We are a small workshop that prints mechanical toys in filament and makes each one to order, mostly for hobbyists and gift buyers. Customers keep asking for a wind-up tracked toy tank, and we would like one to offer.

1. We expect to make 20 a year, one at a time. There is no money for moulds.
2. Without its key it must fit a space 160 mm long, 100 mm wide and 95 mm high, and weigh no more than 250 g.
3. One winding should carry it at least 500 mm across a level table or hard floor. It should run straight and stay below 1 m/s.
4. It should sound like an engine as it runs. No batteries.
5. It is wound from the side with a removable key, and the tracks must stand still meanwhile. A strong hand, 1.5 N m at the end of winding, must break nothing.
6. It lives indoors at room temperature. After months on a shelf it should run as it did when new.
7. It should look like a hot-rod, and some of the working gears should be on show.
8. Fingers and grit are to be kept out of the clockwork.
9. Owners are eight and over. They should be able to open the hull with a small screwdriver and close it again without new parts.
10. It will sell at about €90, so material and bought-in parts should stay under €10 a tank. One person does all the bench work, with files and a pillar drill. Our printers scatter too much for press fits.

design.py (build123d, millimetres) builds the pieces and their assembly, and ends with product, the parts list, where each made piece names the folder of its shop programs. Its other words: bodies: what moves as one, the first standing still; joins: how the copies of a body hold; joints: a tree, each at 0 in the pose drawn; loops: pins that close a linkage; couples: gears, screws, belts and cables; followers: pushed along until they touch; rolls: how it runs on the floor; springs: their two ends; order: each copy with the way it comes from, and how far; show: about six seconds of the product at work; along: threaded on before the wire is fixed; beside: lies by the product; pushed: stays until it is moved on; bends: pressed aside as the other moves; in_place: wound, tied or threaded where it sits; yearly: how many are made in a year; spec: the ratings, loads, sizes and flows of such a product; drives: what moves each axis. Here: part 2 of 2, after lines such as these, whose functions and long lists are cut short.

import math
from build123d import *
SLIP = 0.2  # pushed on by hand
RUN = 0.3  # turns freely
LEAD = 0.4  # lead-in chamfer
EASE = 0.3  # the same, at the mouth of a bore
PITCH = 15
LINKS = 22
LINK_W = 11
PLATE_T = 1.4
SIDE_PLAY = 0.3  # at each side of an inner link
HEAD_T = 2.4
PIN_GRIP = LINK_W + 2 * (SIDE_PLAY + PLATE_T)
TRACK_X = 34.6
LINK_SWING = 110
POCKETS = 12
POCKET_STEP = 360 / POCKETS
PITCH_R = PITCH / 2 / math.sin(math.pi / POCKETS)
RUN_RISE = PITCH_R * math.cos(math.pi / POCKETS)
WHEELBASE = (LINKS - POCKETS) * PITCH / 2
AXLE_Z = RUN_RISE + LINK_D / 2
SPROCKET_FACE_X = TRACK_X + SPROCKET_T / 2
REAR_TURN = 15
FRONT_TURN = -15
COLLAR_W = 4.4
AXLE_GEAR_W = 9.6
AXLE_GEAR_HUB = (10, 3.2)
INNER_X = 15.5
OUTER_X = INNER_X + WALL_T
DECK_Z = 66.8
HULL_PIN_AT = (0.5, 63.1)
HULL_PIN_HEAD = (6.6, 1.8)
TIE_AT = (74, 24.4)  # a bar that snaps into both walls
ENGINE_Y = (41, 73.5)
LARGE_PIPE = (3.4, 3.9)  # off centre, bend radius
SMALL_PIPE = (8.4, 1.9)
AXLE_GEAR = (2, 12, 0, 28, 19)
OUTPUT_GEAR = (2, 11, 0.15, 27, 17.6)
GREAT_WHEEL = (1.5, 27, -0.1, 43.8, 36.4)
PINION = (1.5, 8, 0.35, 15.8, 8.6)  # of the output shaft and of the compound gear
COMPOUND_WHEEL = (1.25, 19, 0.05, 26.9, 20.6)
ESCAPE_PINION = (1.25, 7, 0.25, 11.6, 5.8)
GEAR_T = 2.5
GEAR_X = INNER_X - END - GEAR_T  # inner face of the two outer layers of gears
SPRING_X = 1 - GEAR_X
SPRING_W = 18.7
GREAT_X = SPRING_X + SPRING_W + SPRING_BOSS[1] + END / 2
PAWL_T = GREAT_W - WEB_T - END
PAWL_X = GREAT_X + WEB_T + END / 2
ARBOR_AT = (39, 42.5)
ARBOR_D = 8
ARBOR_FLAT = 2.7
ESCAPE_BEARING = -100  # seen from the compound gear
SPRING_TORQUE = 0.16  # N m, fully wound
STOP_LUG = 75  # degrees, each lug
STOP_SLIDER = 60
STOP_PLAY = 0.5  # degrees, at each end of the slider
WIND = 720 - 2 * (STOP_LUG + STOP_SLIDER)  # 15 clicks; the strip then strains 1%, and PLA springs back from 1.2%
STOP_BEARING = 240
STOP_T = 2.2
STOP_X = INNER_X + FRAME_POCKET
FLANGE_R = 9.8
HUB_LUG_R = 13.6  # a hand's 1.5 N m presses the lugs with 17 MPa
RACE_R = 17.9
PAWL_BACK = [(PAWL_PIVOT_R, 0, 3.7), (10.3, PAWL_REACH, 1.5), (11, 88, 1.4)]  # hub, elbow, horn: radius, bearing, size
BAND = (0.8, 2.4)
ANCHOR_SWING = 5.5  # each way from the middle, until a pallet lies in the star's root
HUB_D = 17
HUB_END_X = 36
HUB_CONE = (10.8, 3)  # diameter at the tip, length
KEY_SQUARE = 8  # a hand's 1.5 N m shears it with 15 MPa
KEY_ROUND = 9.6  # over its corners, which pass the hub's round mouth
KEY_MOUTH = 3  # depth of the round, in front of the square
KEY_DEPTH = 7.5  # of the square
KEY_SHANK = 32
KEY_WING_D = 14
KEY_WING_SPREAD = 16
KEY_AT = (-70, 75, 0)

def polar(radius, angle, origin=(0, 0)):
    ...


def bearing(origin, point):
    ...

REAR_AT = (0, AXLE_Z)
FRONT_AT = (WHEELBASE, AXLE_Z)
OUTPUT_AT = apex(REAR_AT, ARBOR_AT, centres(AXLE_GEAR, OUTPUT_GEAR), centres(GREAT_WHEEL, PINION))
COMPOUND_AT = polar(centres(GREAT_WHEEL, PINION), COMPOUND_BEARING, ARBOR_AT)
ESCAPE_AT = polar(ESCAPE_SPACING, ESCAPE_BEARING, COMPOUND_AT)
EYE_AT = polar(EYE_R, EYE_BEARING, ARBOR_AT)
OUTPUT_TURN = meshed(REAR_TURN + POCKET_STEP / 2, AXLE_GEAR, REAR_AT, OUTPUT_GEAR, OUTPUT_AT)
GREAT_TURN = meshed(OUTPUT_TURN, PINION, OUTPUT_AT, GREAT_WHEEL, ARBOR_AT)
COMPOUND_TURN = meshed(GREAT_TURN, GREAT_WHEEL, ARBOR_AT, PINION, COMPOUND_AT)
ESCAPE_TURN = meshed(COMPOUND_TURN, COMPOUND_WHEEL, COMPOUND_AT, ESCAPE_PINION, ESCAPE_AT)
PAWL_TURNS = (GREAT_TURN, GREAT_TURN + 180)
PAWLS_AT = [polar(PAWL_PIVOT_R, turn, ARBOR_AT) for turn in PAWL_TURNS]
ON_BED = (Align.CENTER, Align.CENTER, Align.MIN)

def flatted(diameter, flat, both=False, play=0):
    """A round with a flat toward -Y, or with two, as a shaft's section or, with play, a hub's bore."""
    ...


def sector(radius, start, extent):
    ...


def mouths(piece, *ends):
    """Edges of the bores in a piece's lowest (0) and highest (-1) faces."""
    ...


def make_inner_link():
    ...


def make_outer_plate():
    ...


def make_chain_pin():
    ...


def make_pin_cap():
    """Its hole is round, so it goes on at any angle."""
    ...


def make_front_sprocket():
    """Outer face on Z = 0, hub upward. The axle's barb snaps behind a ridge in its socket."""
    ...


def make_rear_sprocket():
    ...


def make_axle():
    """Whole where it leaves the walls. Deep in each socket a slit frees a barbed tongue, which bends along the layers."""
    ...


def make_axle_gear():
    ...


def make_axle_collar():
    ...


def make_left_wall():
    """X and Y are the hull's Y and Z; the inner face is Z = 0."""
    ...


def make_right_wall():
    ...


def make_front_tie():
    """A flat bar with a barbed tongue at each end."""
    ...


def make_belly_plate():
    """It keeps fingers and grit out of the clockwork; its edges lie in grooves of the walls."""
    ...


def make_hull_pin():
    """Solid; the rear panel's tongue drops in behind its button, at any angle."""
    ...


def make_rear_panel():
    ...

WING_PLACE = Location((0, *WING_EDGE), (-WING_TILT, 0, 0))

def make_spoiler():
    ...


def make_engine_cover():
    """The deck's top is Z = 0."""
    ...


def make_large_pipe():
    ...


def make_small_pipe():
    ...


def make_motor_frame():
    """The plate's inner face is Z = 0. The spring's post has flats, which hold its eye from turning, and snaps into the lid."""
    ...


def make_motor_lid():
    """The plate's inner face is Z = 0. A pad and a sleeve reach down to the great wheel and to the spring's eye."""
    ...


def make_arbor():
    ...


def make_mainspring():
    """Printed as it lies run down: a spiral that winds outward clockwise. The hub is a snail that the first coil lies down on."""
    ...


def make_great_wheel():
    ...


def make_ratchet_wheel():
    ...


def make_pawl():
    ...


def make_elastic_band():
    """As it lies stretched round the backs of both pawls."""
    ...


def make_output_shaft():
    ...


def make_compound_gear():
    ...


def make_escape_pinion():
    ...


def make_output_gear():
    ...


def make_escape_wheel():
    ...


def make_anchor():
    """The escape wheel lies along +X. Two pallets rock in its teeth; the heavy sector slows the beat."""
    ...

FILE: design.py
def key_section(play=0):
    """A square with its corners rounded off, as the key's bit or, with play, its socket."""
    with BuildSketch(mode=Mode.PRIVATE) as section:
        Rectangle(KEY_SQUARE + play, KEY_SQUARE + play)
        Circle((KEY_ROUND + play) / 2, mode=Mode.INTERSECT)
    return section.sketch


def make_winding_hub():
    """The flange, which the right wall shuts in, stands on Z = 0. The conical nose has a round mouth; the key's square lies behind it."""
    length, (tip_d, cone_l) = HUB_END_X - STOP_X, HUB_CONE
    floor = length - KEY_MOUTH - KEY_DEPTH
    with BuildPart() as hub:
        Cylinder(HUB_D / 2, length - cone_l, align=ON_BED)
        with Locations((0, 0, length - cone_l)):
            Cone(HUB_D / 2, tip_d / 2, cone_l, align=ON_BED)
        with BuildSketch():  # flange and stop lug
            Circle(FLANGE_R)
            add(sector(HUB_LUG_R, STOP_BEARING + STOP_SLIDER - GREAT_TURN, STOP_LUG))
        extrude(amount=STOP_T)
        with BuildSketch():
            add(flatted(ARBOR_D, ARBOR_FLAT, play=SLIP))
        extrude(amount=length, mode=Mode.SUBTRACT)  # the key's socket is wider
        with BuildSketch(Plane.XY.offset(length)):  # socket
            add(key_section(RUN))
        extrude(amount=floor - length, mode=Mode.SUBTRACT)
        with Locations((0, 0, length)):
            Hole((KEY_ROUND + RUN) / 2, KEY_MOUTH)
        chamfer(mouths(hub, 0), EASE)
    return hub.part


def make_stop_slider():
    with BuildPart() as slider:
        with BuildSketch():
            add(sector(RACE_R - RUN, STOP_PLAY - STOP_SLIDER / 2, STOP_SLIDER - 2 * STOP_PLAY))
            Circle(FLANGE_R + LEAD, mode=Mode.SUBTRACT)
        extrude(amount=STOP_T)
    return slider.part


def make_key():
    with BuildPart() as key:
        with BuildSketch(Plane.XZ), Locations((0, KEY_SQUARE / 2)):
            add(key_section())
        extrude(amount=KEY_SHANK, dir=(0, 1, 0))
        with BuildSketch():
            SlotCenterToCenter(KEY_WING_SPREAD, KEY_SQUARE + 4)
            with GridLocations(KEY_WING_SPREAD, 0, 2, 1):
                Circle(KEY_WING_D / 2)
                Circle(KEY_WING_D / 4, mode=Mode.SUBTRACT)
        extrude(amount=KEY_SQUARE)
        chamfer(key.faces().sort_by(Axis.Y)[-1].edges(), 0.6)
    return key.part


# Placing


def across(x, at=(0, 0), turn=0, way=1):
    """A piece whose Z runs along the hull's X (or against it), at that Y and Z, turned about X."""
    return Location(Plane.YZ.offset(x)) * Location(at, turn) * Rotation(0, 0 if way > 0 else 180, 0)


def chain_pins():
    """Pin centres round one track, from the rear sprocket's top forward."""
    straight, half = (LINKS - POCKETS) // 2, POCKETS // 2
    top = [(PITCH * (k + 0.5), AXLE_Z + RUN_RISE) for k in range(straight)]
    front = [polar(PITCH_R, 90 - POCKET_STEP * (k + 0.5), FRONT_AT) for k in range(half)]
    return top + front + [(WHEELBASE - y, 2 * AXLE_Z - z) for y, z in top + front]


SIDES = (-1, 1)
PINS = chain_pins()
SPANS = [(((a[0] + b[0]) / 2, (a[1] + b[1]) / 2), bearing(a, b)) for a, b in zip(PINS, PINS[1:] + PINS[:1])]
PIN_TURNS = [SPANS[k][1] if k % 2 else SPANS[k - 1][1] + 180 for k in range(LINKS)]  # each key points along its plate
PLATE_X = LINK_W / 2 + SIDE_PLAY + PLATE_T / 2
GEAR_FACE_X = COLLAR_W / 2 + SLIP + AXLE_GEAR_HUB[1] + AXLE_GEAR_W

if __name__ == "__main__":
    inner_link, outer_plate, chain_pin, pin_cap = make_inner_link(), make_outer_plate(), make_chain_pin(), make_pin_cap()
    axle, rear_sprocket, front_sprocket, axle_gear = make_axle(), make_rear_sprocket(), make_front_sprocket(), make_axle_gear()
    hull_pin, large_pipe, small_pipe, pawl = make_hull_pin(), make_large_pipe(), make_small_pipe(), make_pawl()
    assembly = Compound(children=[
        across(-INNER_X) * make_left_wall(),  # Left wall-1
        across(INNER_X) * make_right_wall(),  # Right wall-1
        Location((0, *TIE_AT)) * make_front_tie(),  # Front tie-1
        Location() * make_belly_plate(),  # Belly plate-1
        Location() * make_rear_panel(),  # Rear panel-1
        WING_PLACE * make_spoiler(),  # Spoiler-1
        *[across(side * (OUTER_X + HULL_PIN_HEAD[1]), HULL_PIN_AT, way=-side) * hull_pin for side in SIDES],  # Hull pin
        Location((0, 0, DECK_Z)) * make_engine_cover(),  # Engine cover-1
        *[across(side * LARGE_PIPE[0], (ENGINE_Y[0], DECK_Z)) * large_pipe for side in SIDES],  # Large pipe
        *[across(side * SMALL_PIPE[0], (ENGINE_Y[0], DECK_Z)) * small_pipe for side in SIDES],  # Small pipe
        across(-INNER_X) * make_motor_frame(),  # Motor frame-1
        across(INNER_X) * make_motor_lid(),  # Motor lid-1
        across(0, ARBOR_AT, GREAT_TURN) * make_arbor(),  # Arbor-1
        across(SPRING_X, ARBOR_AT) * make_mainspring(),  # Mainspring-1
        across(GREAT_X, ARBOR_AT, GREAT_TURN) * make_great_wheel(),  # Great wheel-1
        across(PAWL_X, ARBOR_AT, GREAT_TURN) * make_ratchet_wheel(),  # Ratchet wheel-1
        *[across(PAWL_X, at, turn) * pawl for at, turn in zip(PAWLS_AT, PAWL_TURNS)],  # Pawl
        across(PAWL_X + (PAWL_T - BAND[1]) / 2, ARBOR_AT, GREAT_TURN) * make_elastic_band(),  # Elastic band-1
        across(0, OUTPUT_AT, OUTPUT_TURN) * make_output_shaft(),  # Output shaft-1
        across(-GEAR_X - GEAR_T, OUTPUT_AT, OUTPUT_TURN) * make_output_gear(),  # Output gear-1
        across(0, COMPOUND_AT, COMPOUND_TURN) * make_compound_gear(),  # Compound gear-1
        across(0, ESCAPE_AT, ESCAPE_TURN) * make_escape_pinion(),  # Escape pinion-1
        across(-GEAR_X - GEAR_T, ESCAPE_AT, ESCAPE_TURN) * make_escape_wheel(),  # Escape wheel-1
        across(-GEAR_X - GEAR_T, COMPOUND_AT, ESCAPE_BEARING) * make_anchor(),  # Anchor-1
        across(STOP_X, ARBOR_AT, GREAT_TURN) * make_winding_hub(),  # Winding hub-1
        across(STOP_X, ARBOR_AT, STOP_BEARING + STOP_SLIDER / 2) * make_stop_slider(),  # Stop slider-1
        across(0, REAR_AT, REAR_TURN) * axle,  # Axle-1
        across(0, FRONT_AT, FRONT_TURN) * axle,  # Axle-2
        across(0, REAR_AT, REAR_TURN) * make_axle_collar(),  # Axle collar-1
        *[across(side * GEAR_FACE_X, REAR_AT, REAR_TURN, -side) * axle_gear for side in SIDES],  # Axle gear
        *[across(side * SPROCKET_FACE_X, REAR_AT, REAR_TURN, -side) * rear_sprocket for side in SIDES],  # Rear sprocket
        *[across(side * SPROCKET_FACE_X, FRONT_AT, FRONT_TURN, -side) * front_sprocket for side in SIDES],  # Front sprocket
        *[across(side * TRACK_X, *span) * inner_link for side in SIDES for span in SPANS[::2]],  # Inner link
        *[across(side * (TRACK_X + face * PLATE_X), *span) * outer_plate for side in SIDES for face in SIDES for span in SPANS[1::2]],  # Outer plate
        *[across(side * (TRACK_X + PIN_GRIP / 2 + HEAD_T), at, turn + 180 * (side > 0), -side) * chain_pin for side in SIDES for at, turn in zip(PINS, PIN_TURNS)],  # Chain pin
        *[across(side * (TRACK_X - PIN_GRIP / 2), at, turn, -side) * pin_cap for side in SIDES for at, turn in zip(PINS, PIN_TURNS)],  # Pin cap
        Location(KEY_AT) * make_key(),  # Key-1
    ])

GREY, SILVER, BLACK, GOLD = "#9c98b2 plastic", "#dcd8e0 plastic", "#26252a plastic", "#e0a010 plastic"
FINISHES = {
    GREY: ["Left wall", "Right wall", "Rear panel", "Spoiler", "Engine cover", "Axle gear", "Axle collar", "Axle", "Front tie", "Belly plate", "Great wheel"],
    SILVER: ["Hull pin", "Large pipe", "Small pipe", "Rear sprocket", "Front sprocket", "Chain pin", "Pin cap", "Mainspring", "Pawl", "Compound gear", "Escape pinion", "Escape wheel"],
    BLACK: ["Inner link", "Outer plate", "Motor frame", "Motor lid", "Output shaft", "Output gear"],
    GOLD: ["Arbor", "Ratchet wheel", "Anchor", "Winding hub", "Stop slider", "Key"],
}

X = [1, 0, 0]


def copies(name, first, last):
    return [f"{name}-{k}" for k in range(first, last + 1)]


def hinge(name, at, on="hull", x=0, **more):
    return {"name": name, "type": "hinge", "on": on, "moves": name, "at": [x, *at], "axis": X, **more}


def put(names, way, travel):
    return {"put": [names] if isinstance(names, str) else names, "from": way, "travel": travel}


def track_pieces(k):
    """Inner links, inside plates, outside plates, pins and caps of the left (0) or right (1) track."""
    pairs = LINKS // 2
    return (copies("Inner link", k * pairs + 1, (k + 1) * pairs),
            copies("Outer plate", k * LINKS + 1, k * LINKS + pairs), copies("Outer plate", k * LINKS + pairs + 1, (k + 1) * LINKS),
            copies("Chain pin", k * LINKS + 1, (k + 1) * LINKS), copies("Pin cap", k * LINKS + 1, (k + 1) * LINKS))


def link_body(k, i):
    return f"{('left', 'right')[k]} link {i % LINKS + 1}"


def link_copies(k, i):
    """Even links are inner links; an odd one is two plates with their pins and caps."""
    links, inside, outside, pins, caps = track_pieces(k)
    return [inside[i // 2], outside[i // 2], *[row[j % LINKS] for row in (pins, caps) for j in (i, i + 1)]] if i % 2 else [links[i // 2]]


def bend(i):
    """Degrees between link i and the one behind it."""
    return (SPANS[i % LINKS][1] - SPANS[(i - 1) % LINKS][1] + 180) % 360 - 180


def track_pose(k, n):
    """The joints of a track that has gone n pitches round: its leading link slides along the runs and swings about the axles."""
    middle, turn = SPANS[(LEADER + n) % LINKS]
    return {f"{link_body(k, LEADER)}.slide": polar(RUN_RISE, turn - 90, middle)[0] - WHEELBASE,
            f"{link_body(k, LEADER)}.turn": sum(bend(LEADER + i + 1) for i in range(n)),
            **{link_body(k, i): bend(i + n) - bend(i) for i in FOLLOWERS}}


def track_groups(k):
    """A track is built lying on the bench, round its two sprockets: pinned plates join the inner links, then plates and caps go on the pins."""
    links, inside, outside, pins, caps = track_pieces(k)
    out, inward, rim = [SIDES[k], 0, 0], [-SIDES[k], 0, 0], [[0, *polar(1, turn + 90)] for _, turn in SPANS[::2]]
    return [{"group": f"pinned plates {k + 1}", "steps": [{"put": outside}, put(pins, out, 30)]},
            {"group": f"track {k + 1}", "steps": [
                {"put": [f"Rear sprocket-{k + 1}", f"Front sprocket-{k + 1}"]}, *[put(link, way, 15) for link, way in zip(links, rim)],
                put(f"@pinned plates {k + 1}", out, 30), put(inside, inward, 15), put(caps, inward, 15)]}]


LEFT = [-1, 0, 0]
TRACKS = (0, 1)
LEADER = 6  # an inner link on the front sprocket, from which each chain is counted round
FOLLOWERS = [(LEADER + n) % LINKS for n in range(1, LINKS)]
HORNS = [polar(PAWL_BACK[2][0], turn + PAWL_BACK[2][1], ARBOR_AT) for turn in PAWL_TURNS]
PINION_RATIO = GREAT_WHEEL[1] / PINION[1]
FINAL_RATIO = OUTPUT_GEAR[1] / AXLE_GEAR[1]
ESCAPE_RATIO = COMPOUND_WHEEL[1] / ESCAPE_PINION[1]
STRIDE = POCKET_STEP / PINION_RATIO / FINAL_RATIO  # degrees of the spring for one pitch of chain
RUN_PITCHES = 36

product = {
    "name": "Wind-up tracked toy tank",
    "yearly": 20,
    "pieces": {
        **{name: {"folder": name.lower().replace(" ", "_"), "material": "PLA", "finish": finish} for finish, names in FINISHES.items() for name in names},
        "Elastic band": {"bought": "elastic band, 20 across, 2.4 x 0.8", "material": "rubber NR", "finish": "#b5824a rubber", "grams": 0.1},
    },
    "bodies": {
        "hull": ["Left wall-1"],
        "arbor": ["Arbor-1", "Ratchet wheel-1", "Winding hub-1"],
        "stop slider": ["Stop slider-1"],
        "great wheel": ["Great wheel-1", "Elastic band-1"],
        "pawl 1": ["Pawl-1"],
        "pawl 2": ["Pawl-2"],
        "output shaft": ["Output shaft-1", "Output gear-1"],
        "compound gear": ["Compound gear-1"],
        "escape wheel": ["Escape pinion-1", "Escape wheel-1"],
        "anchor": ["Anchor-1"],
        "rear axle": ["Axle-1", "Axle collar-1", *copies("Axle gear", 1, 2), *copies("Rear sprocket", 1, 2)],
        "front axle": ["Axle-2", *copies("Front sprocket", 1, 2)],
        **{link_body(k, i): link_copies(k, i) for k in TRACKS for i in range(LINKS)},
    },
    "joins": [
        ["Motor frame-1", "Motor lid-1", "snap"],
        *[["Front tie-1", wall, "snap"] for wall in ("Left wall-1", "Right wall-1")],
        *[[pin, "Rear panel-1", "snap"] for pin in copies("Hull pin", 1, 2)],
        *[[elbow, "Engine cover-1", "glue"] for elbow in copies("Large pipe", 1, 2) + copies("Small pipe", 1, 2)],
        *[[wheel, shaft, "snap"] for end, shaft in (("Rear", "Axle-1"), ("Front", "Axle-2")) for wheel in copies(f"{end} sprocket", 1, 2)],
        *[[f"Pin cap-{k}", f"Chain pin-{k}", "snap"] for k in range(1, 2 * LINKS + 1)],
    ],
    "joints": [
        hinge("arbor", ARBOR_AT, range=[0, WIND]),
        hinge("stop slider", ARBOR_AT, range=[-STOP_PLAY, WIND / 2 + STOP_PLAY]),
        hinge("great wheel", ARBOR_AT),  # it runs on the arbor, about the same axis
        hinge("pawl 1", PAWLS_AT[0], "great wheel", range=[-12, 3]),
        hinge("pawl 2", PAWLS_AT[1], "great wheel", range=[-12, 3]),
        hinge("output shaft", OUTPUT_AT),
        hinge("compound gear", COMPOUND_AT),
        hinge("escape wheel", ESCAPE_AT),
        hinge("anchor", COMPOUND_AT, range=[-ANCHOR_SWING, ANCHOR_SWING]),
        hinge("rear axle", REAR_AT),
        hinge("front axle", FRONT_AT),
        *[{"name": link_body(k, LEADER), "type": "turn-slide", "on": "hull", "moves": link_body(k, LEADER), "at": [SIDES[k] * TRACK_X, *FRONT_AT],
           "axis": [0, 1, 0], "about": X, "range": {"slide": [-WHEELBASE, 0]}} for k in TRACKS],
        *[hinge(link_body(k, i), PINS[i], link_body(k, i - 1), SIDES[k] * TRACK_X, range=[-LINK_SWING, LINK_SWING], limp=True) for k in TRACKS for i in FOLLOWERS],
    ],
    "loops": [{"between": [link_body(k, LEADER - 1), link_body(k, LEADER)], "at": [SIDES[k] * TRACK_X, *PINS[LEADER]], "axis": X} for k in TRACKS],
    # The spring turns the great wheel through the pawls, and that the tracks at 1 : 3.1 and the escape wheel at 1 : 9.2.
    "couples": [
        {"follows": "output shaft", "drive": "great wheel", "ratio": -PINION_RATIO, "between": ["Output shaft-1", "Great wheel-1"]},
        {"follows": "rear axle", "drive": "output shaft", "ratio": -FINAL_RATIO, "between": ["Axle gear-1", "Output gear-1"]},
        {"follows": "rear axle", "drive": "output shaft", "ratio": -FINAL_RATIO, "between": ["Axle gear-2", "Output shaft-1"]},
        *[{"follows": "front axle", "drive": "rear axle", "between": [f"Front sprocket-{k + 1}", f"Rear sprocket-{k + 1}"], "belt": link} for k in TRACKS for link in track_pieces(k)[0][::4]],
        {"follows": "great wheel", "drive": "compound gear", "ratio": -1 / PINION_RATIO, "between": ["Great wheel-1", "Compound gear-1"]},
        {"follows": "compound gear", "drive": "escape wheel", "ratio": -1 / ESCAPE_RATIO, "between": ["Compound gear-1", "Escape pinion-1"]},
    ],
    "followers": [
        {"joint": "pawl 1", "between": ["Pawl-1", "Ratchet wheel-1"], "toward": 1},
        {"joint": "pawl 2", "between": ["Pawl-2", "Ratchet wheel-1"], "toward": 1},
        {"joint": "anchor", "between": ["Anchor-1", "Escape wheel-1"], "pushed": True},
        {"joint": "stop slider", "between": ["Stop slider-1", "Winding hub-1"], "pushed": True},
    ],
    "springs": [{"copy": "Mainspring-1", "from": ["hull", [SPRING_X + SPRING_W / 2, *EYE_AT]], "to": ["arbor", [SPRING_X + SPRING_W / 2, *ARBOR_AT]]},
                {"copy": "Elastic band-1", "from": ["pawl 1", [PAWL_X + PAWL_T / 2, *HORNS[0]]], "to": ["pawl 2", [PAWL_X + PAWL_T / 2, *HORNS[1]]]}],
    "bends": [["Elastic band-1", "Pawl-1"], ["Elastic band-1", "Pawl-2"]],
    # No wheel touches the floor: it runs on its chains, 180 for a sprocket turn.
    "rolls": {"along": [0, 1, 0], "wheels": []},
    # Clockwork is the only drive: there is no supply, board or cable. The torque falls from the peak to none; rated is its mean
    "drives": [{"joint": "arbor", "by": ["Mainspring-1", "Arbor-1"], "rated": SPRING_TORQUE / 2, "peak": SPRING_TORQUE, "speed": 450}],
    "beside": ["Key-1"],
    "spec": {"grams": 195, "use": "toy", "loads": [{"joint": "arbor", "newton_metres": SPRING_TORQUE}]},
    "order": [
        {"group": "motor", "steps": [
            {"put": ["Motor frame-1"]},
            *[put(name, X, 45) for name in ("Output gear-1", "Escape wheel-1", "Anchor-1", "Arbor-1", "Mainspring-1", "Great wheel-1", "Ratchet wheel-1")],
            put(copies("Pawl", 1, 2), X, 25),
            {"put": ["Elastic band-1"], "in_place": "opened"},
            *[put(name, X, 45) for name in ("Output shaft-1", "Escape pinion-1", "Compound gear-1", "Motor lid-1")],
        ]},
        {"group": "driven axle", "steps": [
            {"put": ["Axle-1"]}, put("Axle collar-1", X, 45),
            put("Axle gear-1", LEFT, 45), put("Axle gear-2", X, 45),
        ]},
        {"group": "bonnet", "steps": [{"put": ["Engine cover-1"]}, put(copies("Large pipe", 1, 2) + copies("Small pipe", 1, 2), [0, -1, 0], 25)]},
        {"group": "tail", "steps": [{"put": ["Rear panel-1"]}, put("Spoiler-1", [0, 0, 1], 25)]},
        *track_groups(0), *track_groups(1),
        {"put": ["Left wall-1"]},
        put("@driven axle", X, 70), put(["@motor", "@bonnet"], X, 70), put("Axle-2", X, 70), put("Front tie-1", X, 70), put("Belly plate-1", X, 70), put("@tail", X, 70),
        put("Winding hub-1", X, 25), put("Stop slider-1", X, 25), put("Right wall-1", X, 35), put("Hull pin-1", LEFT, 25), put("Hull pin-2", X, 25),
        put("@track 1", LEFT, 25), put("@track 2", X, 25),
        put("Key-1", [0, 0, 1], 20),
    ],
    "show": [
        {"move": {"arbor": WIND}, "seconds": 3},
        *[{"move": {"arbor": WIND - n * STRIDE, "escape wheel": -n * STRIDE * PINION_RATIO * ESCAPE_RATIO, "roll": n * PITCH, **track_pose(0, n), **track_pose(1, n)},
           "seconds": 0.08, "steady": True} for n in range(1, RUN_PITCHES + 1)],
    ],
}
